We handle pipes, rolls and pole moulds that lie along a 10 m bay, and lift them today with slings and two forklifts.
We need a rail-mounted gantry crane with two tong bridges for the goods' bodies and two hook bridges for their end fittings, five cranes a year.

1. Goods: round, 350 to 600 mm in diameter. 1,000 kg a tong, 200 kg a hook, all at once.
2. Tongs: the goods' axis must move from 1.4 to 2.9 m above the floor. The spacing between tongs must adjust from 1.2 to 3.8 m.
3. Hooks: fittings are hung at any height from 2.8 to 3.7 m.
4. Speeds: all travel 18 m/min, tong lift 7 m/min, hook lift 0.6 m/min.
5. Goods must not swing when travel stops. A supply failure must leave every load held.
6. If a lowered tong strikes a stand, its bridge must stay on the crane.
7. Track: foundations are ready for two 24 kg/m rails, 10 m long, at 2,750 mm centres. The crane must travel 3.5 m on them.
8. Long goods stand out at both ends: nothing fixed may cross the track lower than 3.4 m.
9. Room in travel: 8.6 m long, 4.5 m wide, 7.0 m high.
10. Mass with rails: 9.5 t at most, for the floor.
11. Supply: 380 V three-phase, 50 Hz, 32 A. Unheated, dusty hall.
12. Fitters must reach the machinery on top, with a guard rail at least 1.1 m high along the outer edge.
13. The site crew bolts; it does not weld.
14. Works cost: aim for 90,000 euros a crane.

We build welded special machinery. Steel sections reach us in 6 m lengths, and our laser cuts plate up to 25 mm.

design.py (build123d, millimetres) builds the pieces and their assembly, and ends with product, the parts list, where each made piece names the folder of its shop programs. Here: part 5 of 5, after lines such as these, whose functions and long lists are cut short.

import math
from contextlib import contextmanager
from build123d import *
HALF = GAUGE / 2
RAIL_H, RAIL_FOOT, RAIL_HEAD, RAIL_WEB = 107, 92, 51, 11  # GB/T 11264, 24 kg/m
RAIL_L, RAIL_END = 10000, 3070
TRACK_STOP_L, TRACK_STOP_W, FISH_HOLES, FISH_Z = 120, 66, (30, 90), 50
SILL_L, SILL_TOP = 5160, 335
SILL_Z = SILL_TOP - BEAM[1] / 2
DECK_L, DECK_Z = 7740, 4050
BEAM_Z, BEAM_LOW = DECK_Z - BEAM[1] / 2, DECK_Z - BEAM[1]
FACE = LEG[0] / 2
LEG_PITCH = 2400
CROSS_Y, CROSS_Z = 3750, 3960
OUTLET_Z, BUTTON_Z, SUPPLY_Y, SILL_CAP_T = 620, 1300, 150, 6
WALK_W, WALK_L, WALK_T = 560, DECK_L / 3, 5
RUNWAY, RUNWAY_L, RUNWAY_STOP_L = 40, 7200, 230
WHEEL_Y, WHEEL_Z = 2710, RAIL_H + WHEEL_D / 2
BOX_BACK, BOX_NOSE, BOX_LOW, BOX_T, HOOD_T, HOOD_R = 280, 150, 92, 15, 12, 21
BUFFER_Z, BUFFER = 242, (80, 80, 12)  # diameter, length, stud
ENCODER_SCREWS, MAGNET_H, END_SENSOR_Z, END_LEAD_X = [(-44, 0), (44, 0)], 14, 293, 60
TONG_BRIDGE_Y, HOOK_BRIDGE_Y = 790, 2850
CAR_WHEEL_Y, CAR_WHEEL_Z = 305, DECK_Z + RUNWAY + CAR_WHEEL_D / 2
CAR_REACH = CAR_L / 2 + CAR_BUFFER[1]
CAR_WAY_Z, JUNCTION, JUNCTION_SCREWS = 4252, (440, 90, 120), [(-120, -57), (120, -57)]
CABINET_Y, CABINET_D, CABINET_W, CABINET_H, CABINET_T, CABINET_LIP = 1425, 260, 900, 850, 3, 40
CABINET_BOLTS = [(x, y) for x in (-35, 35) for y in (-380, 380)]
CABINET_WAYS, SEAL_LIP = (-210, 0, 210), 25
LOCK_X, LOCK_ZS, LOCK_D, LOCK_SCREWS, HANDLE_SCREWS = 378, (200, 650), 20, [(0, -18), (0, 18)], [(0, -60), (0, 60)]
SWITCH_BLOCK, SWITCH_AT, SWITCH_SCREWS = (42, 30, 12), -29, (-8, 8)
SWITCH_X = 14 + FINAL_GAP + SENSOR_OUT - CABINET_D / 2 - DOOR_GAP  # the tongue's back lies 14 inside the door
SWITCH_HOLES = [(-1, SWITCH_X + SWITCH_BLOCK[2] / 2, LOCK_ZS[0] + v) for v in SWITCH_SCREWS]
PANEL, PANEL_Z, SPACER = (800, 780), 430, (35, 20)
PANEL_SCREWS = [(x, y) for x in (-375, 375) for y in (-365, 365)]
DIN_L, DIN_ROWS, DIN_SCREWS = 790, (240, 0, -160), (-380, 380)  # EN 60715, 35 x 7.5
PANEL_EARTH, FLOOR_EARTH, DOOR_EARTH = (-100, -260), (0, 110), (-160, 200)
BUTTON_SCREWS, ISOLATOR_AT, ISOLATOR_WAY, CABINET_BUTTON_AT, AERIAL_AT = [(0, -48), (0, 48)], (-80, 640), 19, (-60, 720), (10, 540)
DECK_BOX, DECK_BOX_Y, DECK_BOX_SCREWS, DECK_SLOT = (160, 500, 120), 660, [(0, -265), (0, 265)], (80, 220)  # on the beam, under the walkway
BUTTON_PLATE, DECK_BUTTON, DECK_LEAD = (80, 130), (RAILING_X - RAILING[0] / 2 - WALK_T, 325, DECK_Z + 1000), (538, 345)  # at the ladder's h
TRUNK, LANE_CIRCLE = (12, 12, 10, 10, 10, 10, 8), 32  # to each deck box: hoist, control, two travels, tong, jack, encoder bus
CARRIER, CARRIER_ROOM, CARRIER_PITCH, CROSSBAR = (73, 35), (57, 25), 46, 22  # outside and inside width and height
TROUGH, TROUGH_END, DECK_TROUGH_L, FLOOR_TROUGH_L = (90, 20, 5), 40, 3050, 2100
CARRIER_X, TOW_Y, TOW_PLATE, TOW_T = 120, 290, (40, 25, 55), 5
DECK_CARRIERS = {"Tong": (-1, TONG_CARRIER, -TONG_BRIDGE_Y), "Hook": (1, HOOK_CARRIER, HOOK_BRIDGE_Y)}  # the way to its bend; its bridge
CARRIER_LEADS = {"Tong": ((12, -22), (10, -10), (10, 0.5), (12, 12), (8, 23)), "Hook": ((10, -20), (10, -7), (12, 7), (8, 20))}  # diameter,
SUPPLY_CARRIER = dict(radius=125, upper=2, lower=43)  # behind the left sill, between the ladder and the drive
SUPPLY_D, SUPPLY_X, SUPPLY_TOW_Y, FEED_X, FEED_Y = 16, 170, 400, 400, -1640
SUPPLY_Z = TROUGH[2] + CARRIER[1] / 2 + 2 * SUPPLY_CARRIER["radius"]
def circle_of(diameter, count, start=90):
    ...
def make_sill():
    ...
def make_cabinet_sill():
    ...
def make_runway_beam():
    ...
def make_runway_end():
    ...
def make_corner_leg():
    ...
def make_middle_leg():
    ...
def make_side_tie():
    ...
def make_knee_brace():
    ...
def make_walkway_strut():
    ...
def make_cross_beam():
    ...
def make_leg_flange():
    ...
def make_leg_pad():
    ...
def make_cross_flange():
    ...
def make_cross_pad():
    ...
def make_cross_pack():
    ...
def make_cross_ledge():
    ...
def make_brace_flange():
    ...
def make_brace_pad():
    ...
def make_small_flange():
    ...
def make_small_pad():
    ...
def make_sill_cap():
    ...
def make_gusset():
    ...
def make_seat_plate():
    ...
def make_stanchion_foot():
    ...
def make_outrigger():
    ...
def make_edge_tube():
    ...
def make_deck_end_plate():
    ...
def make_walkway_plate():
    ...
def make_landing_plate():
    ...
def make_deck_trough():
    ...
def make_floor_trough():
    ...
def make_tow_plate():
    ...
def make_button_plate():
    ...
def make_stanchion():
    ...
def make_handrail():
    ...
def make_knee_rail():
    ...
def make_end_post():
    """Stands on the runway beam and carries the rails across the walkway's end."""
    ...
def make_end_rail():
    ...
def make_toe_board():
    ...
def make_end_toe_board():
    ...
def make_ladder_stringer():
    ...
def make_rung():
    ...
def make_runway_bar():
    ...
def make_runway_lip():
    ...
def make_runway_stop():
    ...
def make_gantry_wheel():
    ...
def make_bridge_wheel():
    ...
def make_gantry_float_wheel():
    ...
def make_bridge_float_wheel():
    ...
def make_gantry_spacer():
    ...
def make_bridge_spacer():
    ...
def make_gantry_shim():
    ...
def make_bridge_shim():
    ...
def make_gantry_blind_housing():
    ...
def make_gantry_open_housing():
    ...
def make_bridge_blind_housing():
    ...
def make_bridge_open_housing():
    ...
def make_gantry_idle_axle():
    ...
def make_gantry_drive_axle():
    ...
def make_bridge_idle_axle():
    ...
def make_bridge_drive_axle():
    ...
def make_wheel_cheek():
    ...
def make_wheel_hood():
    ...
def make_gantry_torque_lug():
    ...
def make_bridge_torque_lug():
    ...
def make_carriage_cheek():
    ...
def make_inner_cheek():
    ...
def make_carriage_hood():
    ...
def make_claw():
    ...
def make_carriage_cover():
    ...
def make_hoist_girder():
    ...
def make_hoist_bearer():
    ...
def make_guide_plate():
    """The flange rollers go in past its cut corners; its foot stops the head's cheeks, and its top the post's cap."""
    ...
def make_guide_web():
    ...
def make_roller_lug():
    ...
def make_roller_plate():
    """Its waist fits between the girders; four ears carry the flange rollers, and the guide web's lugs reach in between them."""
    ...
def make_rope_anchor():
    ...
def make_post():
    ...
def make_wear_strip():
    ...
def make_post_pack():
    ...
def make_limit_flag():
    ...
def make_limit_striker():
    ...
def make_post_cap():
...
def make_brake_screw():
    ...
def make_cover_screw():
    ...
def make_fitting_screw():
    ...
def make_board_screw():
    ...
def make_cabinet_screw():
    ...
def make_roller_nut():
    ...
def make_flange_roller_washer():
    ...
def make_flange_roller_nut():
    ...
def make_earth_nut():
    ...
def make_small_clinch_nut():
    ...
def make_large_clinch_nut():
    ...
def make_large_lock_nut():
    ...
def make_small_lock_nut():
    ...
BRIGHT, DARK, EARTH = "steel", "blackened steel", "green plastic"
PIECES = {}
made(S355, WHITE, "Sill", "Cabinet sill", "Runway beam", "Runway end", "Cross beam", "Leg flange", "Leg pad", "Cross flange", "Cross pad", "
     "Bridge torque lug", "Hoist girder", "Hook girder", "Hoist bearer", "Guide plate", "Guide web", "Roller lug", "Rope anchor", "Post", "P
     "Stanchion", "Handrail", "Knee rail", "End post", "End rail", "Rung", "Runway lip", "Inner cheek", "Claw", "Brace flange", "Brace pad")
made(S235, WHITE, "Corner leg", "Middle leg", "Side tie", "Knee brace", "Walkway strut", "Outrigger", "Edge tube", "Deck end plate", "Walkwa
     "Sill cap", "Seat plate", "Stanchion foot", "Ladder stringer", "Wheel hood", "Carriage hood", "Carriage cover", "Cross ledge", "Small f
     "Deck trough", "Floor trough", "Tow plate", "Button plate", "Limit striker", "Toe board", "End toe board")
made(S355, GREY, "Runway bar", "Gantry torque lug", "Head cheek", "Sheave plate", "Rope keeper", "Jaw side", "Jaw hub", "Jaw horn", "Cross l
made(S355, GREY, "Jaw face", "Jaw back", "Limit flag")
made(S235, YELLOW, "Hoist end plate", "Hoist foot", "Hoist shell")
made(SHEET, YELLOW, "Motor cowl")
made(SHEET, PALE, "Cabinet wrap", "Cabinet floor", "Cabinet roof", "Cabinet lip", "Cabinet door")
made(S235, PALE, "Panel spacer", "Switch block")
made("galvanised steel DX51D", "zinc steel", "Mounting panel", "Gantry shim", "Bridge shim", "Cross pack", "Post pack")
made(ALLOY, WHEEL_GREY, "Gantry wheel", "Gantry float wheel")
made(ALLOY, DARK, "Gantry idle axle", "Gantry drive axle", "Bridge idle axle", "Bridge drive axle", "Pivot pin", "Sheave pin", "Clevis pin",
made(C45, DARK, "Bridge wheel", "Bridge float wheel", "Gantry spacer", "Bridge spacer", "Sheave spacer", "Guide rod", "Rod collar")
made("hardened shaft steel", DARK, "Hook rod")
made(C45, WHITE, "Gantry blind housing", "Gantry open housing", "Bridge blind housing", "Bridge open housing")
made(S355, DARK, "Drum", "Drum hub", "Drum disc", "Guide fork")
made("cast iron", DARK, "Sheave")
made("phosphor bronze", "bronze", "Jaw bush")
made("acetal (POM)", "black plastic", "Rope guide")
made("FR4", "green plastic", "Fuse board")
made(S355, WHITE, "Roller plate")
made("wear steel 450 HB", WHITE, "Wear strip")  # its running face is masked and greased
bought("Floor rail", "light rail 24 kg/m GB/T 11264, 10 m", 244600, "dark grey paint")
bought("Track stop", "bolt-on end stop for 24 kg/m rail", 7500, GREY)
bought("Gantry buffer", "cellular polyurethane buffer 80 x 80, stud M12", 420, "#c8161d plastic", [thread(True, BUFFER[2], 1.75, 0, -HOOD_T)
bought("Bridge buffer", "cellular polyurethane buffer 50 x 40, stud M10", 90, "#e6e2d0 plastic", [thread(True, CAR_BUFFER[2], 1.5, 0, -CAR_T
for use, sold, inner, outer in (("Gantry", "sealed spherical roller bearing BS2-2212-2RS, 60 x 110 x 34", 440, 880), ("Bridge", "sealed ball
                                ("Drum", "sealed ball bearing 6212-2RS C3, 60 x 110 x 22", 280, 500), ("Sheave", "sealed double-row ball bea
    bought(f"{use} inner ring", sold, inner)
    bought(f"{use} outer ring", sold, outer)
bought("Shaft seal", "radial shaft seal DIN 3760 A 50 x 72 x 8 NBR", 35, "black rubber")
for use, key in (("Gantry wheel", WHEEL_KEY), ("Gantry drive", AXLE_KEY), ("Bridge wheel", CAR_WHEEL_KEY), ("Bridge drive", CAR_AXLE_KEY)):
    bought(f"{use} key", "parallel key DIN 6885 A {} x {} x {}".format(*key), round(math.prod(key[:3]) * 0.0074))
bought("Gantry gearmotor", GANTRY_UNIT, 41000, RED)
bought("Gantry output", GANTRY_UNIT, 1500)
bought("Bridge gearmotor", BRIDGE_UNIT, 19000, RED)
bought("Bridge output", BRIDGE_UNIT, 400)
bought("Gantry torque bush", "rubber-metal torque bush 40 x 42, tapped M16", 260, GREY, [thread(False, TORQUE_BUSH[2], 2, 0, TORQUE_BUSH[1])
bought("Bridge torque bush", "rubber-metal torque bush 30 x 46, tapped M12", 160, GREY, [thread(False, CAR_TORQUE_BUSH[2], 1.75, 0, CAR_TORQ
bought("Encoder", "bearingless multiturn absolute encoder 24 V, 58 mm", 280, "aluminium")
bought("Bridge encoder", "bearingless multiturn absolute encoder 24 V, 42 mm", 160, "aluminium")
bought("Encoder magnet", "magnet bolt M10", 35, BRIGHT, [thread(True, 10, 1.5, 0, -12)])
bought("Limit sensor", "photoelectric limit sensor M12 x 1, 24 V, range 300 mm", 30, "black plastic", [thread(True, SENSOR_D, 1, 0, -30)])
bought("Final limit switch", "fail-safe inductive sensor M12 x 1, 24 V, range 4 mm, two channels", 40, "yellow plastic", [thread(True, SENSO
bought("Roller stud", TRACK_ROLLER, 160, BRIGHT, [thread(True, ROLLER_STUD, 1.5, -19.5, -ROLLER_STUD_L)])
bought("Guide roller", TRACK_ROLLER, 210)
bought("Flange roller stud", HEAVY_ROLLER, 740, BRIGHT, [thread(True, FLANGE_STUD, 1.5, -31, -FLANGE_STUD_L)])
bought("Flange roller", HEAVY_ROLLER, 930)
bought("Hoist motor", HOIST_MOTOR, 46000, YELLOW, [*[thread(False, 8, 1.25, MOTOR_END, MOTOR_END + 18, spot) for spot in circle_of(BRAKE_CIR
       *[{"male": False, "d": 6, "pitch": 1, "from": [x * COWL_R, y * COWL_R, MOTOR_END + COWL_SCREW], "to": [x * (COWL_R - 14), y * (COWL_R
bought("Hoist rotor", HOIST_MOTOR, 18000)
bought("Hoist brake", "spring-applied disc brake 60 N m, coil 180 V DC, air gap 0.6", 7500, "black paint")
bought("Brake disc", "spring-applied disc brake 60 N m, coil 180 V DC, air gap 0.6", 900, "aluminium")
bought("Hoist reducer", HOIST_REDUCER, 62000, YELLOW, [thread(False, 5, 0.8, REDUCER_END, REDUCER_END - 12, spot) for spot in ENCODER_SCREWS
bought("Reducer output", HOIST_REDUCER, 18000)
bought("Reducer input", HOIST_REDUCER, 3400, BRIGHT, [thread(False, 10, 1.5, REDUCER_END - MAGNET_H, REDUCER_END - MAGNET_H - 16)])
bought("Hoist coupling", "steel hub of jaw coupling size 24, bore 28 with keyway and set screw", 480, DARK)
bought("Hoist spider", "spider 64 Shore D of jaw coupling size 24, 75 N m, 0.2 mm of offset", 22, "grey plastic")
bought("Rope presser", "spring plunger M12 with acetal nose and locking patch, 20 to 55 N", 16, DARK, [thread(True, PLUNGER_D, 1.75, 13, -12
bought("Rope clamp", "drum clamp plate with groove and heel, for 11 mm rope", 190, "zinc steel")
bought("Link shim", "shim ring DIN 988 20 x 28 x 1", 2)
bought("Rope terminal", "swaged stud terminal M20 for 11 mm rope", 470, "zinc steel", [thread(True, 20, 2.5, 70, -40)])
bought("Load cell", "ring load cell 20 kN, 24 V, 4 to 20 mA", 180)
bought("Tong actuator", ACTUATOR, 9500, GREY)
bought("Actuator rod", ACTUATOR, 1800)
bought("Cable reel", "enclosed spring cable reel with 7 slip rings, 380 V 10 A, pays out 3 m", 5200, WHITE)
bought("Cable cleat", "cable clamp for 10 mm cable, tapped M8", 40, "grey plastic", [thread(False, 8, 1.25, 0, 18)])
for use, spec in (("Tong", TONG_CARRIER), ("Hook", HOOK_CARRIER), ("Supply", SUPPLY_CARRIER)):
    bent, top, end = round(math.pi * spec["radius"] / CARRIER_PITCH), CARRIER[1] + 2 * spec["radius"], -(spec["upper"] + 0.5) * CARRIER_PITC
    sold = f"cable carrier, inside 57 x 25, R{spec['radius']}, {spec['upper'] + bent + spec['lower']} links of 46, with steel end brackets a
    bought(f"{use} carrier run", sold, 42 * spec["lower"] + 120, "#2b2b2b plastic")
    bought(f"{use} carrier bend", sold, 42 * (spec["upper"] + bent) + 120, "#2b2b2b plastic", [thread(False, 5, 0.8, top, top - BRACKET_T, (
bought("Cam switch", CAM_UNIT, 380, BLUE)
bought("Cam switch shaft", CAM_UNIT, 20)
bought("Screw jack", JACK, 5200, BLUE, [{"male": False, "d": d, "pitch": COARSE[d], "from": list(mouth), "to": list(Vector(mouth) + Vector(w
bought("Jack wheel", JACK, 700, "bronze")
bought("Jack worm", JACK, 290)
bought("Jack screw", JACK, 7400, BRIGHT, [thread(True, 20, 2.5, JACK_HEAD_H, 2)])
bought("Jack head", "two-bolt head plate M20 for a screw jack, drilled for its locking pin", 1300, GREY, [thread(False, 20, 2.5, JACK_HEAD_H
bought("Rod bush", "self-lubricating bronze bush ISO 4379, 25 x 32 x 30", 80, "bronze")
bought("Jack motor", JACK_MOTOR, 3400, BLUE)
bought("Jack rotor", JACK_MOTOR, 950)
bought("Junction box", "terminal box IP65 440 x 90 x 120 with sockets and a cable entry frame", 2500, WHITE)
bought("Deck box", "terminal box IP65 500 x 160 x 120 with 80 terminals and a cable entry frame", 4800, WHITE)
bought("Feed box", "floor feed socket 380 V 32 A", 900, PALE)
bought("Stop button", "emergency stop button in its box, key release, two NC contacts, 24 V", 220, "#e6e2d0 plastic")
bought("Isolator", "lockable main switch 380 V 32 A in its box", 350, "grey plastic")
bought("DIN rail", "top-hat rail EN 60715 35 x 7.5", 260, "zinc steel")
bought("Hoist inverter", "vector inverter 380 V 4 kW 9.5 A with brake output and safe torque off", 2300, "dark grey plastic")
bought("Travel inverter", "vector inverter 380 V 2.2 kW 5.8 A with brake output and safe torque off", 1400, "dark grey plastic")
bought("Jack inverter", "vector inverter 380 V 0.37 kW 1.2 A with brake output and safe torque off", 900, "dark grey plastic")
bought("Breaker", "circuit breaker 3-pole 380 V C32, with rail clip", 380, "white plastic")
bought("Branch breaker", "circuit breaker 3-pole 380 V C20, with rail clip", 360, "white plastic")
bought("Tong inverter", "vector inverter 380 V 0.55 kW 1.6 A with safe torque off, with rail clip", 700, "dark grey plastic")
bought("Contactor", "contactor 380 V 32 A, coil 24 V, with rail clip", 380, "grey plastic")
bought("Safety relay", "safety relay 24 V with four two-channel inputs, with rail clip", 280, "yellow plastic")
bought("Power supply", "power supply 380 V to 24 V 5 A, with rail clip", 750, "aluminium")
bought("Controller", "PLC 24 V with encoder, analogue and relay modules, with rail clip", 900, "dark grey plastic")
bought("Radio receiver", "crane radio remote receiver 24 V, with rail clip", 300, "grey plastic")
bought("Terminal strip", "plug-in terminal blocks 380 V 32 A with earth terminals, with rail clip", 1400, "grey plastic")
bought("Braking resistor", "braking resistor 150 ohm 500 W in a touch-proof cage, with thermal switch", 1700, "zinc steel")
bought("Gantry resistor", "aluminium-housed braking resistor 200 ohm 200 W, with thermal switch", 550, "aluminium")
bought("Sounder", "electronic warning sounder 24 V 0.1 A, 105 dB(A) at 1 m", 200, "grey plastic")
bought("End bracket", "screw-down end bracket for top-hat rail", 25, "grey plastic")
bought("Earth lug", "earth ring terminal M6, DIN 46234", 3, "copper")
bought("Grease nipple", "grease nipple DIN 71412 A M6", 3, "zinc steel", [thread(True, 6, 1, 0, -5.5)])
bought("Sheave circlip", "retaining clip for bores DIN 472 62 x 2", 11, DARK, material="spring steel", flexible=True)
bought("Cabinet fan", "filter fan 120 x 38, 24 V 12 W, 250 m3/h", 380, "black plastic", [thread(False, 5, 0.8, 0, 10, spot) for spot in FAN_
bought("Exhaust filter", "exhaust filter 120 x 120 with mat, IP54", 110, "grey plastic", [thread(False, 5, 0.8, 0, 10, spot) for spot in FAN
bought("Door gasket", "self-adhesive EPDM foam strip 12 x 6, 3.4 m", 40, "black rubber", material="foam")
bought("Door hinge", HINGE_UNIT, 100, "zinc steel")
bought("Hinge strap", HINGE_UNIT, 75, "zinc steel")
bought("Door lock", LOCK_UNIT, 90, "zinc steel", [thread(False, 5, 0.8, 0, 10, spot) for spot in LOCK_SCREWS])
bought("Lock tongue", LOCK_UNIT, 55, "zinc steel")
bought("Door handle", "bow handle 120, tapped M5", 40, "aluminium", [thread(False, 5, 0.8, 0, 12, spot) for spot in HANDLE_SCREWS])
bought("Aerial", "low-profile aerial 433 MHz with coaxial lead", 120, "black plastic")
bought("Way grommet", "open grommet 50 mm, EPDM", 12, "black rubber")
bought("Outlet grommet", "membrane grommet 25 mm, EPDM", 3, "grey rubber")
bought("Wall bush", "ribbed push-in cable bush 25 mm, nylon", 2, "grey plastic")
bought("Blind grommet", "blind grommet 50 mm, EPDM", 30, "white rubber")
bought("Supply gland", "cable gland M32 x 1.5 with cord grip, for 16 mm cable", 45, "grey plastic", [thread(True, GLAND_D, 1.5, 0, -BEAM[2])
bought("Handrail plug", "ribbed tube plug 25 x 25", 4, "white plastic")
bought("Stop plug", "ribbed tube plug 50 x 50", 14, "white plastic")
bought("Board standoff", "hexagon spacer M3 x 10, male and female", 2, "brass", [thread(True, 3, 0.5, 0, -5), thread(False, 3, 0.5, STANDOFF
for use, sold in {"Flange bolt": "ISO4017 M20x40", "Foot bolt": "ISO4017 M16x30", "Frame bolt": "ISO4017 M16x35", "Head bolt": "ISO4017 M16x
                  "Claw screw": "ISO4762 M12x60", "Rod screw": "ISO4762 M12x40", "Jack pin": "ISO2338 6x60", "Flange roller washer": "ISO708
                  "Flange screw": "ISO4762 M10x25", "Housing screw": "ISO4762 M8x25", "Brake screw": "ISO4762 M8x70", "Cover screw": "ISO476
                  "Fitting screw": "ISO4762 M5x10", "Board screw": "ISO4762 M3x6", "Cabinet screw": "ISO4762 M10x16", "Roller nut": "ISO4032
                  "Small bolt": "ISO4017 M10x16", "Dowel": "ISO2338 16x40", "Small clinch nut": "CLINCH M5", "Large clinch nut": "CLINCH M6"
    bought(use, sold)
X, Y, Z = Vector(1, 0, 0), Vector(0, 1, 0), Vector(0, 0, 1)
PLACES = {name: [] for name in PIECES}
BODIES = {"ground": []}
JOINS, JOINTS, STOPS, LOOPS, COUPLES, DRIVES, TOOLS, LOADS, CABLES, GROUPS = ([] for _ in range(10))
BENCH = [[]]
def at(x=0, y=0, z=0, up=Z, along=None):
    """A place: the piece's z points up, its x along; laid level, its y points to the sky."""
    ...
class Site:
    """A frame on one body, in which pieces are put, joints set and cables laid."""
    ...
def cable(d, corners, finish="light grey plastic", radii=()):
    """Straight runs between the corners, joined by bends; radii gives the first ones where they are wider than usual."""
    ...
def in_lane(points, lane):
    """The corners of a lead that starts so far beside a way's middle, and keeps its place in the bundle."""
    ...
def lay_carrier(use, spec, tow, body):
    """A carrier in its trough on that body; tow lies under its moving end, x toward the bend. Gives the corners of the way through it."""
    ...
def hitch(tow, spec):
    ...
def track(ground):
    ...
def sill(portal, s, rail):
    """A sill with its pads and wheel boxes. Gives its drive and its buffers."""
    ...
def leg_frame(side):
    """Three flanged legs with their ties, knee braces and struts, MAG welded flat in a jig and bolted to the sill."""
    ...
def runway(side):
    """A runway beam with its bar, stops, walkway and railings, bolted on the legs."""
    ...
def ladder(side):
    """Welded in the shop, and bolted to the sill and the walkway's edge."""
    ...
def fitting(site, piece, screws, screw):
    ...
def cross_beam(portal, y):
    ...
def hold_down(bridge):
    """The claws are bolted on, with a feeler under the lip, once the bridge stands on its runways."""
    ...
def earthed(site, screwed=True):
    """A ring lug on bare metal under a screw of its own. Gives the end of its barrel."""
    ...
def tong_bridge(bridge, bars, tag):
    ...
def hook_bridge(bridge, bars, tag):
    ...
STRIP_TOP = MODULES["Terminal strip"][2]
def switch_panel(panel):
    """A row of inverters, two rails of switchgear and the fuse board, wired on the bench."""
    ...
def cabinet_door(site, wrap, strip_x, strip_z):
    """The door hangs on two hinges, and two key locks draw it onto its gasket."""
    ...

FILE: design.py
def cabinet(site):
    panel_x, strip_z, wall = CABINET_D / 2 - SPACER[1] - 2 * CABINET_T, PANEL_Z + DIN_ROWS[2], CABINET_W / 2
    panel, strip_x = site * at(panel_x, 0, PANEL_Z, -X), panel_x - STRIP_TOP
    with site.group("cabinet", -X, 800):
        wrap = site.put("Cabinet wrap", Pos(0, 0, CABINET_T), Z, 0)
        panel.put_all("Panel spacer", [Pos(x, y, -CABINET_T - SPACER[1]) for x, y in PANEL_SCREWS], Z, 280, wrap)
        for piece, z, e in (("Cabinet floor", 0, -1), ("Cabinet roof", CABINET_H - CABINET_T, 1)):
            plate = site.put(piece, Pos(0, 0, z), Z * e, 30, wrap)
            site.put("Cabinet lip", at(-CABINET_D / 2, 0, (CABINET_H + e * (WRAP_H - SEAL_LIP)) / 2, X), -X, 30, wrap, plate)
        for s in (-1, 1):
            for piece, spots in (("Small clinch nut", WALL_NUTS), ("Wall bush", WALL_WAYS)):
                site.put_all(piece, [at(x, s * (wall - CABINET_T), z, Y * -s) for side, x, z in spots if side == s], Y * -s, 20, wrap, by="press")
    site.screw("Cabinet screw", CABINET_BOLTS, CABINET_T)
    site.put_all("Way grommet", [Pos(0, y, 0) for y in CABINET_WAYS], Z, 50, "Cabinet sill-1", by="press")
    (x, y), lug = FLOOR_EARTH, earthed(site * Pos(*FLOOR_EARTH, CABINET_T))
    cable(5, site.via((strip_x, y + 50, strip_z), (x, y + 50, strip_z), (x, y + 50, CABINET_T + 4)) + lug, EARTH)
    switch_panel(panel)
    seat = site * at(SWITCH_X + SWITCH_BLOCK[2], CABINET_T - wall, LOCK_ZS[0], -X)
    with site.group("door switch", [Y * 50, X * -200], None):
        seat.put("Switch block", at(), Z, 0)
        seat.put("Final limit switch", Pos(SWITCH_AT, 0, SWITCH_BLOCK[2]), Z, 50)
    site.put_all("Fitting screw", [at(x, s * wall, z, Y * s) for s, x, z in SWITCH_HOLES], -Y, 50)
    y, z = CABINET_T - wall - SWITCH_AT, LOCK_ZS[0]
    cable(4, site.via((SWITCH_X + 30, y, z), (20, y, z), (20, -360, strip_z - 11), (strip_x, -360, strip_z - 11)))
    for piece, s, (x, z), screws, ways, d, y in SIDE_FITTINGS:
        fitting(site * at(x, s * wall, z, Y * s), piece, screws, "Fitting screw")
        z += ways[0]
        end_x, end_z = (panel_x - MODULES["Radio receiver"][2], PANEL_Z + DIN_ROWS[1]) if piece == "Aerial" else (strip_x, min(z, strip_z))
        drop = [(x, s * (wall - 72) if s > 0 else s * y, z)] if z > end_z else []  # clear of the hoist inverter
        cable(d, site.via((x, s * wall, z), *drop, (x, s * y, end_z), (end_x, s * y, end_z)))
    cabinet_door(site, wrap, strip_x, strip_z)


def portal_wiring(portal):
    """The fixed cables run inside sills, legs and beams, side by side."""
    lanes = [(0, 0), *circle_of(LANE_CIRCLE, 8, 67.5)]

    def run(d, lane, points, end=()):
        cable(d, portal.via(*in_lane(points, lane), *end))

    def from_cabinet(k):
        y, strip = CABINET_Y + CABINET_WAYS[k], SILL_TOP + PANEL_Z + DIN_ROWS[2] - MODULES["Terminal strip"][1] / 2
        return [(80 - HALF, y, strip), (80 - HALF, y, strip - 40), (-HALF, y, strip - 125), (-HALF, y, SILL_Z)]

    def to_deck_box(s):
        return [(s * HALF, s * DECK_BOX_Y, BEAM_Z), (s * (HALF + FACE + DECK_BOX[2] / 4), s * DECK_BOX_Y, BEAM_Z)]

    def up_leg(k, y, z):
        return from_cabinet(k) + [(-HALF, y, SILL_Z), (-HALF, y, z)]

    across = up_leg(2, LEG_PITCH, BEAM_Z) + [(-HALF, CROSS_Y, BEAM_Z), (HALF, CROSS_Y, BEAM_Z)]
    for d, lane in zip(TRUNK, lanes):
        run(d, lane, up_leg(0, 0, BEAM_Z) + to_deck_box(-1))
        run(d, lane, across + to_deck_box(1))
    plug_x, plug_z = HALF + GANTRY_DRIVE["end"] + 65, WHEEL_Z + GANTRY_DRIVE["offset"] + GANTRY_DRIVE["motor"] / 2 + 18
    down_leg = to_deck_box(1)[::-1] + [(HALF, 0, BEAM_Z)]
    for s, lane in ((-1, lanes[-2]), (1, lanes[-1])):
        lead = up_leg(2, LEG_PITCH, OUTLET_Z - 120) if s < 0 else across + [(HALF, LEG_PITCH, BEAM_Z), (HALF, LEG_PITCH, OUTLET_Z + 120)]
        run(12, lane, lead, [(s * HALF, LEG_PITCH + 30, OUTLET_Z), (s * HALF, LEG_PITCH + 125, OUTLET_Z),
                             (s * (HALF + 35), LEG_PITCH + 125, plug_z), (s * plug_x, LEG_PITCH + 125, plug_z), (s * plug_x, WHEEL_Y - 38, plug_z)])
        u, v = lanes[-2]
        lane, lead = ((u, v), up_leg(0, 0, BUTTON_Z - 120)) if s < 0 else ((0, -u, v), down_leg + [(HALF, 0, BUTTON_Z + 120)])
        run(6, lane, lead, [(s * HALF, 35, BUTTON_Z), (s * HALF, FACE, BUTTON_Z)])
        for e in (-1, 1):
            lane, lead = ((u, 9 * e), from_cabinet(1)) if s < 0 else ((0, -u, 2.5 * e - v), down_leg + [(HALF, 0, SILL_Z)])
            x, y = s * HALF + e * END_LEAD_X, WHEEL_Y + BOX_NOSE - 30
            run(4, lane, lead, [(a, e * b, END_SENSOR_Z) for a, b in ((x, SILL_L / 2 - 100), (x, y - 20), (s * HALF, y - 20), (s * HALF, y))])
    x, y = -HALF - END_LEAD_X, 100 - WHEEL_Y
    run(6, (0, -17), from_cabinet(1), [(x, y + 200, SILL_Z - 40), (x, y, SILL_Z - 40), (x, y, 95), (x - 70, y, 95), (x - 70, y, WHEEL_Z), (x - 70, 29 - WHEEL_Y, WHEEL_Z)])


def supply_cable(ground, portal, tow, bend):
    """From the feed box through the carrier and the sill, straight to the isolator."""
    x, low, (u, z) = -HALF - SUPPLY_X, TROUGH[2] + CARRIER[1] / 2, ISOLATOR_AT
    inside, y, z = portal * Pos(-HALF, CABINET_Y, SILL_TOP), 65 - CABINET_W / 2, z - ISOLATOR_WAY
    cable(SUPPLY_D, ground.via((49 - HALF - FEED_X, FEED_Y, low), (x, FEED_Y, low)) + tow.via(*[(a, 0, b) for a, b in bend])
          + portal.via((x, SUPPLY_Y, SUPPLY_Z), (40 - HALF, SUPPLY_Y, SUPPLY_Z), (40 - HALF, CABINET_Y - 150, SUPPLY_Z), (-HALF, CABINET_Y, SILL_Z + 15))
          + inside.via((0, 0, 85), (u + 20, y + 100, 85), (u, y, 300), (u, y, z), (u, -CABINET_W / 2, z)), "black rubber", (0, *[SUPPLY_CARRIER["radius"]] * 2))


def deck_fittings(side):
    """The deck box, within reach of the ladder, and the stop button at the ladder's head."""
    box = side * at(FACE, DECK_BOX_Y, BEAM_Z, X, Z)
    box.put("Deck box", at(), [Z * 60, X * -400], None)
    box.screw("Cover screw", DECK_BOX_SCREWS, 3)
    fitting(side * at(*DECK_BUTTON, -X), "Stop button", BUTTON_SCREWS, "Fitting screw")
    (x, y), middle = DECK_LEAD, FACE + DECK_BOX[2] / 2
    cable(6, side.via((x, y, DECK_BUTTON[2] - 35), (x, y, BEAM_Z), (middle, y, BEAM_Z), (middle, DECK_BOX_Y + 1 - DECK_BOX[1] / 2, BEAM_Z)))


def deck_carrier(use, side, bridge):
    """A bridge's carrier, with its cables from the deck box to the junction box. Gives the site of its moving end."""
    (e, spec, _), floor = DECK_CARRIERS[use], DECK_Z + WALK_T + TROUGH[2]
    tow = bridge * at(HALF + CARRIER_X, e * TOW_Y, floor, Z, Y * e)
    box = side * at(CARRIER_X, DECK_BOX_Y + e * 50, floor, Z, Y * e)
    (x, low), (_, high) = lay_carrier(use, spec, tow, side.body)
    for d, y in CARRIER_LEADS[use]:
        cable(d, box.via((0, y, BEAM_Z + DECK_BOX[0] / 2 - floor), (0, y, low)) + tow.via((x, y, low), (x, y, high), (JUNCTION[0] / 2 - 1 - TOW_Y, y, high)),
              "black rubber", (0, spec["radius"], spec["radius"]))
    return tow


GANTRY_REACH = WHEEL_Y + BOX_NOSE + BUFFER[1] + TRACK_STOP_L
TRAVEL = [RAIL_END - RAIL_L + GANTRY_REACH, RAIL_END - GANTRY_REACH]
HOOK_OUT = RUNWAY_L / 2 - CAR_REACH - HOOK_BRIDGE_Y
TONG_OUT = RUNWAY_L / 2 - 3 * CAR_REACH - TONG_BRIDGE_Y
BRIDGE_RUN = RUNWAY_L - 8 * CAR_REACH

def erect():
    ground = Site("ground")
    rails, track_stops = track(ground)
    portal = ground.joint("travel", "slide", Y, (0, 0, RAIL_H), range=TRAVEL, lifts_off=True)
    halves = {1: portal, -1: portal * Rot(0, 0, 180)}
    sides = {s: half * Pos(HALF, 0, 0) for s, half in halves.items()}
    supply = portal * at(-HALF - SUPPLY_X, SUPPLY_TOW_Y, TROUGH[2], Z, Y)
    supply_bend, runways = lay_carrier("Supply", SUPPLY_CARRIER, supply, ground.body), {}
    for s, side in sides.items():
        unit, buffers = sill(portal, s, rails[s])
        leg_frame(side)
        runways[s] = runway(side)
    hitch(supply, SUPPLY_CARRIER)
    STOPS.extend({"joint": "travel", "at": end, "between": [buffers[e], track_stops[-1, e]]} for e, end in zip((-1, 1), TRAVEL))
    DRIVES.append({"joint": "travel", "by": unit, "rated": 6000, "peak": 9000, "speed": 333, "brake": True})
    for y in (-CROSS_Y, CROSS_Y):
        cross_beam(portal, y)
    for s, side in sides.items():
        deck_fittings(side)
        ladder(side)
        fitting(portal * at(s * HALF, FACE, BUTTON_Z, Y), "Stop button", BUTTON_SCREWS, "Fitting screw")
    cabinet(portal * Pos(-HALF, CABINET_Y, SILL_TOP))
    portal.put("Supply gland", at(-HALF - FACE, SUPPLY_Y, SUPPLY_Z, -X), -X, 600)
    portal_wiring(portal)
    supply_cable(ground, portal, supply, supply_bend)
    # Each bridge runs its whole way once its neighbours are parked
    bridges, tongs, hooks = {}, {}, {}
    for s, own, other in ((1, "near", "far"), (-1, "far", "near")):
        parked = {f"hook bridge {own}": HOOK_OUT}
        bridges["Tong", s] = (halves[s] * Pos(0, -TONG_BRIDGE_Y, 0)).joint(f"tong bridge {own}", "slide", Y, (0, 0, CAR_WHEEL_Z), range=[-TONG_OUT, BRIDGE_RUN - TONG_OUT],
                                                                            after={**parked, f"hook bridge {other}": HOOK_OUT, f"tong bridge {other}": -TONG_OUT})
        bridges["Hook", s] = (halves[s] * Pos(0, HOOK_BRIDGE_Y, 0)).joint(f"hook bridge {other}", "slide", Y, (0, 0, CAR_WHEEL_Z), range=[HOOK_OUT - BRIDGE_RUN, HOOK_OUT],
                                                                           after={**parked, f"tong bridge {own}": -TONG_OUT, f"tong bridge {other}": BRIDGE_RUN - TONG_OUT})
    tows = {(use, s): deck_carrier(use, sides[s], bridge) for (use, s), bridge in bridges.items()}
    for s, own, other in ((1, "near", "far"), (-1, "far", "near")):
        bars = {e: {k: runways[k * s][0][k * e] for k in (1, -1)} for e in (1, -1)}
        tongs[own] = tong_bridge(bridges["Tong", s], bars[-1], own)
        hooks[other] = hook_bridge(bridges["Hook", s], bars[1], other)
        for use, (_, spec, _) in DECK_CARRIERS.items():
            hold_down(bridges[use, s])
            hitch(tows[use, s], spec)
    for s, own, other in ((1, "near", "far"), (-1, "far", "near")):
        STOPS.extend([{"joint": f"tong bridge {own}", "at": -TONG_OUT, "between": [tongs[own][1, -1], hooks[own][-1, -1]]},
                      {"joint": f"tong bridge {own}", "at": BRIDGE_RUN - TONG_OUT, "between": [tongs[own][1, 1], tongs[other][-1, 1]]},
                      {"joint": f"hook bridge {other}", "at": HOOK_OUT, "between": [hooks[other][1, 1], runways[s][1][1]]},
                      {"joint": f"hook bridge {other}", "at": HOOK_OUT - BRIDGE_RUN, "between": [hooks[other][1, -1], tongs[other][-1, -1]]}])


def copies(name, piece):
    return [place * piece for place in PLACES[name]]


if __name__ == "__main__":
    erect()
    assembly = Compound(children=[
        *copies("Sill", make_sill()),  # Sill
        *copies("Cabinet sill", make_cabinet_sill()),  # Cabinet sill
        *copies("Runway beam", make_runway_beam()),  # Runway beam
        *copies("Runway end", make_runway_end()),  # Runway end
        *copies("Cross beam", make_cross_beam()),  # Cross beam
        *copies("Leg flange", make_leg_flange()),  # Leg flange
        *copies("Leg pad", make_leg_pad()),  # Leg pad
        *copies("Cross flange", make_cross_flange()),  # Cross flange
        *copies("Cross pad", make_cross_pad()),  # Cross pad
        *copies("Gusset", make_gusset()),  # Gusset
        *copies("Wheel cheek", make_wheel_cheek()),  # Wheel cheek
        *copies("Carriage cheek", make_carriage_cheek()),  # Carriage cheek
        *copies("Bridge torque lug", make_bridge_torque_lug()),  # Bridge torque lug
        *copies("Hoist girder", make_hoist_girder()),  # Hoist girder
        *copies("Hook girder", make_hook_girder()),  # Hook girder
        *copies("Hoist bearer", make_hoist_bearer()),  # Hoist bearer
        *copies("Guide plate", make_guide_plate()),  # Guide plate
        *copies("Guide web", make_guide_web()),  # Guide web
        *copies("Roller lug", make_roller_lug()),  # Roller lug
        *copies("Roller plate", make_roller_plate()),  # Roller plate
        *copies("Rope anchor", make_rope_anchor()),  # Rope anchor
        *copies("Post", make_post()),  # Post
        *copies("Post cap", make_post_cap()),  # Post cap
        *copies("Wear strip", make_wear_strip()),  # Wear strip
        *copies("Jack pad", make_jack_pad()),  # Jack pad
        *copies("Runway stop", make_runway_stop()),  # Runway stop
        *copies("Stanchion", make_stanchion()),  # Stanchion
        *copies("Handrail", make_handrail()),  # Handrail
        *copies("Knee rail", make_knee_rail()),  # Knee rail
        *copies("End post", make_end_post()),  # End post
        *copies("End rail", make_end_rail()),  # End rail
        *copies("Rung", make_rung()),  # Rung
        *copies("Corner leg", make_corner_leg()),  # Corner leg
        *copies("Middle leg", make_middle_leg()),  # Middle leg
        *copies("Side tie", make_side_tie()),  # Side tie
        *copies("Knee brace", make_knee_brace()),  # Knee brace
        *copies("Walkway strut", make_walkway_strut()),  # Walkway strut
        *copies("Outrigger", make_outrigger()),  # Outrigger
        *copies("Edge tube", make_edge_tube()),  # Edge tube
        *copies("Deck end plate", make_deck_end_plate()),  # Deck end plate
        *copies("Walkway plate", make_walkway_plate()),  # Walkway plate
        *copies("Landing plate", make_landing_plate()),  # Landing plate
        *copies("Sill cap", make_sill_cap()),  # Sill cap
        *copies("Seat plate", make_seat_plate()),  # Seat plate
        *copies("Stanchion foot", make_stanchion_foot()),  # Stanchion foot
        *copies("Ladder stringer", make_ladder_stringer()),  # Ladder stringer
        *copies("Wheel hood", make_wheel_hood()),  # Wheel hood
        *copies("Carriage hood", make_carriage_hood()),  # Carriage hood
        *copies("Carriage cover", make_carriage_cover()),  # Carriage cover
        *copies("Runway bar", make_runway_bar()),  # Runway bar
        *copies("Gantry torque lug", make_gantry_torque_lug()),  # Gantry torque lug
        *copies("Head cheek", make_head_cheek()),  # Head cheek
        *copies("Sheave plate", make_sheave_plate()),  # Sheave plate
        *copies("Rope keeper", make_rope_keeper()),  # Rope keeper
        *copies("Jaw side", make_jaw_side()),  # Jaw side
        *copies("Jaw hub", make_jaw_hub()),  # Jaw hub
        *copies("Jaw horn", make_jaw_horn()),  # Jaw horn
        *copies("Cross link", make_cross_link()),  # Cross link
        *copies("Hook bar", make_hook_bar()),  # Hook bar
        *copies("Hook", make_hook()),  # Hook
        *copies("Jaw face", make_jaw_face()),  # Jaw face
        *copies("Jaw back", make_jaw_back()),  # Jaw back
        *copies("Hoist end plate", make_hoist_end_plate()),  # Hoist end plate
        *copies("Hoist foot", make_hoist_foot()),  # Hoist foot
        *copies("Hoist shell", make_hoist_shell()),  # Hoist shell
        *copies("Motor cowl", make_motor_cowl()),  # Motor cowl
        *copies("Cabinet wrap", make_cabinet_wrap()),  # Cabinet wrap
        *copies("Cabinet floor", make_cabinet_floor()),  # Cabinet floor
        *copies("Cabinet roof", make_cabinet_roof()),  # Cabinet roof
        *copies("Cabinet door", make_cabinet_door()),  # Cabinet door
        *copies("Panel spacer", make_panel_spacer()),  # Panel spacer
        *copies("Switch block", make_switch_block()),  # Switch block
        *copies("Mounting panel", make_mounting_panel()),  # Mounting panel
        *copies("Gantry shim", make_gantry_shim()),  # Gantry shim
        *copies("Bridge shim", make_bridge_shim()),  # Bridge shim
        *copies("Gantry wheel", make_gantry_wheel()),  # Gantry wheel
        *copies("Gantry float wheel", make_gantry_float_wheel()),  # Gantry float wheel
        *copies("Gantry idle axle", make_gantry_idle_axle()),  # Gantry idle axle
        *copies("Gantry drive axle", make_gantry_drive_axle()),  # Gantry drive axle
        *copies("Bridge idle axle", make_bridge_idle_axle()),  # Bridge idle axle
        *copies("Bridge drive axle", make_bridge_drive_axle()),  # Bridge drive axle
        *copies("Pivot pin", make_pivot_pin()),  # Pivot pin
        *copies("Sheave pin", make_sheave_pin()),  # Sheave pin
        *copies("Clevis pin", make_clevis_pin()),  # Clevis pin
        *copies("Link pin", make_link_pin()),  # Link pin
        *copies("Bridge wheel", make_bridge_wheel()),  # Bridge wheel
        *copies("Bridge float wheel", make_bridge_float_wheel()),  # Bridge float wheel
        *copies("Gantry spacer", make_gantry_spacer()),  # Gantry spacer
        *copies("Bridge spacer", make_bridge_spacer()),  # Bridge spacer
        *copies("Hoist coupling", make_hoist_coupling()),  # Hoist coupling
        *copies("Rod collar", make_rod_collar()),  # Rod collar
        *copies("Hook rod", make_hook_rod()),  # Hook rod
        *copies("Sheave spacer", make_sheave_spacer()),  # Sheave spacer
        *copies("Guide rod", make_guide_rod()),  # Guide rod
        *copies("Gantry blind housing", make_gantry_blind_housing()),  # Gantry blind housing
        *copies("Gantry open housing", make_gantry_open_housing()),  # Gantry open housing
        *copies("Bridge blind housing", make_bridge_blind_housing()),  # Bridge blind housing
        *copies("Bridge open housing", make_bridge_open_housing()),  # Bridge open housing
        *copies("Drum", make_drum()),  # Drum
        *copies("Drum hub", make_drum_hub()),  # Drum hub
        *copies("Drum disc", make_drum_disc()),  # Drum disc
        *copies("Sheave", make_sheave()),  # Sheave
        *copies("Jaw bush", make_jaw_bush()),  # Jaw bush
        *copies("Rope guide", make_rope_guide()),  # Rope guide
        *copies("Guide fork", make_guide_fork()),  # Guide fork
        *copies("Runway lip", make_runway_lip()),  # Runway lip
        *copies("Inner cheek", make_inner_cheek()),  # Inner cheek
        *copies("Claw", make_claw()),  # Claw
        *copies("Brace flange", make_brace_flange()),  # Brace flange
        *copies("Brace pad", make_brace_pad()),  # Brace pad
        *copies("Cross ledge", make_cross_ledge()),  # Cross ledge
        *copies("Cross pack", make_cross_pack()),  # Cross pack
        *copies("Post pack", make_post_pack()),  # Post pack
        *copies("Small flange", make_small_flange()),  # Small flange
        *copies("Small pad", make_small_pad()),  # Small pad
        *copies("Deck trough", make_deck_trough()),  # Deck trough
        *copies("Floor trough", make_floor_trough()),  # Floor trough
        *copies("Tow plate", make_tow_plate()),  # Tow plate
        *copies("Button plate", make_button_plate()),  # Button plate
        *copies("Toe board", make_toe_board()),  # Toe board
        *copies("End toe board", make_end_toe_board()),  # End toe board
        *copies("Limit striker", make_limit_striker()),  # Limit striker
        *copies("Limit flag", make_limit_flag()),  # Limit flag
        *copies("Cabinet lip", make_cabinet_lip()),  # Cabinet lip
        *copies("Fuse board", make_fuse_board()),  # Fuse board
        *copies("Floor rail", make_floor_rail()),  # Floor rail
        *copies("Track stop", make_track_stop()),  # Track stop
        *copies("Gantry buffer", make_gantry_buffer()),  # Gantry buffer
        *copies("Bridge buffer", make_bridge_buffer()),  # Bridge buffer
        *copies("Gantry inner ring", make_gantry_inner_ring()),  # Gantry inner ring
        *copies("Gantry outer ring", make_gantry_outer_ring()),  # Gantry outer ring
        *copies("Bridge inner ring", make_bridge_inner_ring()),  # Bridge inner ring
        *copies("Bridge outer ring", make_bridge_outer_ring()),  # Bridge outer ring
        *copies("Drum inner ring", make_drum_inner_ring()),  # Drum inner ring
        *copies("Drum outer ring", make_drum_outer_ring()),  # Drum outer ring
        *copies("Sheave inner ring", make_sheave_inner_ring()),  # Sheave inner ring
        *copies("Sheave outer ring", make_sheave_outer_ring()),  # Sheave outer ring
        *copies("Shaft seal", make_shaft_seal()),  # Shaft seal
        *copies("Gantry wheel key", make_gantry_wheel_key()),  # Gantry wheel key
        *copies("Gantry drive key", make_gantry_drive_key()),  # Gantry drive key
        *copies("Bridge wheel key", make_bridge_wheel_key()),  # Bridge wheel key
        *copies("Bridge drive key", make_bridge_drive_key()),  # Bridge drive key
        *copies("Gantry gearmotor", make_gantry_gearmotor()),  # Gantry gearmotor
        *copies("Gantry output", make_gantry_output()),  # Gantry output
        *copies("Bridge gearmotor", make_bridge_gearmotor()),  # Bridge gearmotor
        *copies("Bridge output", make_bridge_output()),  # Bridge output
        *copies("Gantry torque bush", make_gantry_torque_bush()),  # Gantry torque bush
        *copies("Bridge torque bush", make_bridge_torque_bush()),  # Bridge torque bush
        *copies("Encoder", make_encoder()),  # Encoder
        *copies("Encoder magnet", make_encoder_magnet()),  # Encoder magnet
        *copies("Limit sensor", make_limit_sensor()),  # Limit sensor
        *copies("Roller stud", make_roller_stud()),  # Roller stud
        *copies("Guide roller", make_guide_roller()),  # Guide roller
        *copies("Flange roller stud", make_flange_roller_stud()),  # Flange roller stud
        *copies("Flange roller", make_flange_roller()),  # Flange roller
        *copies("Hoist motor", make_hoist_motor()),  # Hoist motor
        *copies("Hoist rotor", make_hoist_rotor()),  # Hoist rotor
        *copies("Hoist brake", make_hoist_brake()),  # Hoist brake
        *copies("Brake disc", make_brake_disc()),  # Brake disc
        *copies("Hoist reducer", make_hoist_reducer()),  # Hoist reducer
        *copies("Reducer output", make_reducer_output()),  # Reducer output
        *copies("Reducer input", make_reducer_input()),  # Reducer input
        *copies("Hoist spider", make_hoist_spider()),  # Hoist spider
        *copies("Rope presser", make_rope_presser()),  # Rope presser
        *copies("Link shim", make_link_shim()),  # Link shim
        *copies("Bridge encoder", make_bridge_encoder()),  # Bridge encoder
        *copies("Final limit switch", make_final_limit_switch()),  # Final limit switch
        *copies("Cam switch", make_cam_switch()),  # Cam switch
        *copies("Cam switch shaft", make_cam_switch_shaft()),  # Cam switch shaft
        *copies("Rope clamp", make_rope_clamp()),  # Rope clamp
        *copies("Rope terminal", make_rope_terminal()),  # Rope terminal
        *copies("Load cell", make_load_cell()),  # Load cell
        *copies("Tong actuator", make_tong_actuator()),  # Tong actuator
        *copies("Actuator rod", make_actuator_rod()),  # Actuator rod
        *copies("Cable reel", make_cable_reel()),  # Cable reel
        *copies("Cable cleat", make_cable_cleat()),  # Cable cleat
        *copies("Tong carrier run", make_tong_carrier_run()),  # Tong carrier run
        *copies("Tong carrier bend", make_tong_carrier_bend()),  # Tong carrier bend
        *copies("Hook carrier run", make_hook_carrier_run()),  # Hook carrier run
        *copies("Hook carrier bend", make_hook_carrier_bend()),  # Hook carrier bend
        *copies("Supply carrier run", make_supply_carrier_run()),  # Supply carrier run
        *copies("Supply carrier bend", make_supply_carrier_bend()),  # Supply carrier bend
        *copies("Screw jack", make_screw_jack()),  # Screw jack
        *copies("Jack wheel", make_jack_wheel()),  # Jack wheel
        *copies("Jack worm", make_jack_worm()),  # Jack worm
        *copies("Jack screw", make_jack_screw()),  # Jack screw
        *copies("Jack head", make_jack_head()),  # Jack head
        *copies("Jack pin", make_jack_pin()),  # Jack pin
        *copies("Jack motor", make_jack_motor()),  # Jack motor
        *copies("Jack rotor", make_jack_rotor()),  # Jack rotor
        *copies("Rod bush", make_rod_bush()),  # Rod bush
        *copies("Junction box", make_junction_box()),  # Junction box
        *copies("Deck box", make_deck_box()),  # Deck box
        *copies("Feed box", make_feed_box()),  # Feed box
        *copies("Stop button", make_stop_button()),  # Stop button
        *copies("Isolator", make_isolator()),  # Isolator
        *copies("DIN rail", make_din_rail()),  # DIN rail
        *copies("Hoist inverter", make_hoist_inverter()),  # Hoist inverter
        *copies("Travel inverter", make_travel_inverter()),  # Travel inverter
        *copies("Jack inverter", make_jack_inverter()),  # Jack inverter
        *copies("Breaker", make_breaker()),  # Breaker
        *copies("Branch breaker", make_branch_breaker()),  # Branch breaker
        *copies("Tong inverter", make_tong_inverter()),  # Tong inverter
        *copies("Contactor", make_contactor()),  # Contactor
        *copies("Safety relay", make_safety_relay()),  # Safety relay
        *copies("Power supply", make_power_supply()),  # Power supply
        *copies("Controller", make_controller()),  # Controller
        *copies("Radio receiver", make_radio_receiver()),  # Radio receiver
        *copies("Terminal strip", make_terminal_strip()),  # Terminal strip
        *copies("Braking resistor", make_braking_resistor()),  # Braking resistor
        *copies("Gantry resistor", make_gantry_resistor()),  # Gantry resistor
        *copies("Sounder", make_sounder()),  # Sounder
        *copies("End bracket", make_end_bracket()),  # End bracket
        *copies("Earth lug", make_earth_lug()),  # Earth lug
        *copies("Grease nipple", make_grease_nipple()),  # Grease nipple
        *copies("Sheave circlip", make_sheave_circlip()),  # Sheave circlip
        *copies("Cabinet fan", make_cabinet_fan()),  # Cabinet fan
        *copies("Exhaust filter", make_exhaust_filter()),  # Exhaust filter
        *copies("Door gasket", make_door_gasket()),  # Door gasket
        *copies("Door hinge", make_door_hinge()),  # Door hinge
        *copies("Hinge strap", make_hinge_strap()),  # Hinge strap
        *copies("Door lock", make_door_lock()),  # Door lock
        *copies("Lock tongue", make_lock_tongue()),  # Lock tongue
        *copies("Door handle", make_door_handle()),  # Door handle
        *copies("Aerial", make_aerial()),  # Aerial
        *copies("Way grommet", make_way_grommet()),  # Way grommet
        *copies("Outlet grommet", make_outlet_grommet()),  # Outlet grommet
        *copies("Wall bush", make_wall_bush()),  # Wall bush
        *copies("Blind grommet", make_blind_grommet()),  # Blind grommet
        *copies("Supply gland", make_supply_gland()),  # Supply gland
        *copies("Handrail plug", make_handrail_plug()),  # Handrail plug
        *copies("Stop plug", make_stop_plug()),  # Stop plug
        *copies("Board standoff", make_board_standoff()),  # Board standoff
        *copies("Flange bolt", make_flange_bolt()),  # Flange bolt
        *copies("Foot bolt", make_foot_bolt()),  # Foot bolt
        *copies("Frame bolt", make_frame_bolt()),  # Frame bolt
        *copies("Head bolt", make_head_bolt()),  # Head bolt
        *copies("Lug bolt", make_lug_bolt()),  # Lug bolt
        *copies("Small bolt", make_small_bolt()),  # Small bolt
        *copies("Dowel", make_dowel()),  # Dowel
        *copies("Fish bolt", make_fish_bolt()),  # Fish bolt
        *copies("Claw screw", make_claw_screw()),  # Claw screw
        *copies("Rod screw", make_rod_screw()),  # Rod screw
        *copies("Flange screw", make_flange_screw()),  # Flange screw
        *copies("Housing screw", make_housing_screw()),  # Housing screw
        *copies("Brake screw", make_brake_screw()),  # Brake screw
        *copies("Cover screw", make_cover_screw()),  # Cover screw
        *copies("Fitting screw", make_fitting_screw()),  # Fitting screw
        *copies("Board screw", make_board_screw()),  # Board screw
        *copies("Cabinet screw", make_cabinet_screw()),  # Cabinet screw
        *copies("Roller nut", make_roller_nut()),  # Roller nut
        *copies("Flange roller washer", make_flange_roller_washer()),  # Flange roller washer
        *copies("Flange roller nut", make_flange_roller_nut()),  # Flange roller nut
        *copies("Earth nut", make_earth_nut()),  # Earth nut
        *copies("Small clinch nut", make_small_clinch_nut()),  # Small clinch nut
        *copies("Large clinch nut", make_large_clinch_nut()),  # Large clinch nut
        *copies("Large lock nut", make_large_lock_nut()),  # Large lock nut
        *copies("Small lock nut", make_small_lock_nut()),  # Small lock nut
    ])

    product = {
        "name": "Rail-mounted gantry crane with two tong bridges and two hook bridges",
        "yearly": 5,

        "pieces": PIECES,
        "bodies": BODIES,
        # Welds are MAG: fillets, and bevelled butts at the splices. Screws in tapped holes and plain nuts are set with medium threadlocker, earth screws dry.
        "joins": JOINS,
        "joints": JOINTS,
        "stops": STOPS,
        "loops": LOOPS,
        "couples": COUPLES,
        "drives": DRIVES,
        "tools": TOOLS,
        "carries": LOADS,
        # 380 V three-phase, 32 A: feed box, chain cable 5G6 in its carrier, isolator, terminal strip, breaker C32, two contactors in series, branch breakers, inverters.
        # One branch C20 feeds both hoists (15 A), the other travel, jacks and tongs (19 A); the controller never runs the gantry with a hoist, which leaves 28 A.
        # 24 V, 5 A: power supply, fuse board; its four ways feed controller, radio and sounder; safety relay, coils and fans; encoders; sensors and load cells.
        # Earth: panel, door, cabinet with portal, and each bridge have a wire and a screw of their own; motors have the earth core of their leads.
        # Every inverter output has a screened hybrid lead of its own: 4G1.5 (12 across) or 4G0.75 (10 across), and two screened pairs.
        # Gantry: one travel inverter feeds both 1.1 kW motors (5.4 A), each by a 4G1.5 hybrid lead straight from the cabinet through its far leg.
        # Its brake chopper feeds the gantry resistor outside the cabinet. A relay output of the controller works the sounder, before each travel and from the radio.
        # Each side: five hybrid leads (hoist, tong, jack, two travels), a screened control cable 25 x 0.5 and the encoder bus go to the deck box, on 71 terminals.
        # From there a carrier takes each bridge's hybrid leads, a control cable and the bus to its junction box.
        # Bridges: one travel inverter each feeds two 0.4 kW motors (2.4 A). One pair of a lead works the brake;
        # the other takes each motor's own winding thermostat, in series, to its inverter's trip input. So too for gantry and hoists.
        # Hoists: one hoist inverter each (7.6 A, 4G1.5) with its own braking resistor outside the cabinet.
        # Jacks: one jack inverter each (0.8 A), whose torque limit is set to 1.25 times the payload; the cam switch takes away its enable at each end;
        # the lead from the junction box has two more pairs for the encoder.
        # Tongs: one tong inverter each (1 A), 7G1 by the spring reel, with the end switches' cores.
        # Encoders go to the controller by the bus. The control cable's cores: 24 V (2), limit sensors (7), cam switch (2), load cell (2), final limit (2), stop buttons (4).
        # The load cell stops hoisting at an overload, and lowering at a slack rope. The radio's coaxial lead goes to the aerial outside the cabinet.
        # The end sensors of gantry and bridges switch travel to creep speed; they don't stop it.
        # The sensor at the cabinet door's lower lock takes away the gantry inverter's enable unless the door is locked.
        # Five stop buttons, the radio's stop and both final limits go to the safety relay, which drops the main contactors and all brakes.
        "cables": CABLES,
        "order": GROUPS + BENCH[0],
        "show": [
            {"move": {"grip near": 14, "grip far": 14, "tong bridge near": -300, "tong bridge far": -300, "hook bridge near": -400, "hook bridge far": -400}, "seconds": 1},
            {"move": {"lift near": -1200, "lift far": -1200, "hook near": -800, "hook far": -800}, "seconds": 1.5},
            {"move": {"grip near": -4, "grip far": -4}, "seconds": 0.7},
            {"move": {"lift near": 200, "lift far": 200, "hook near": 0, "hook far": 0}, "seconds": 1.5},
            {"move": {"travel": -2000, "tong bridge near": -700, "tong bridge far": 100, "hook bridge near": 0, "hook bridge far": -800}, "seconds": 2},
        ],
        "stands": False,
        "mounted": ["Floor rail-1", "Floor rail-2", "Feed box-1", "Floor trough-1"],  # their clips and anchors belong to the foundation
        "spec": {"grams": 8570000, "volts": 380, "watts": 12700},
    }
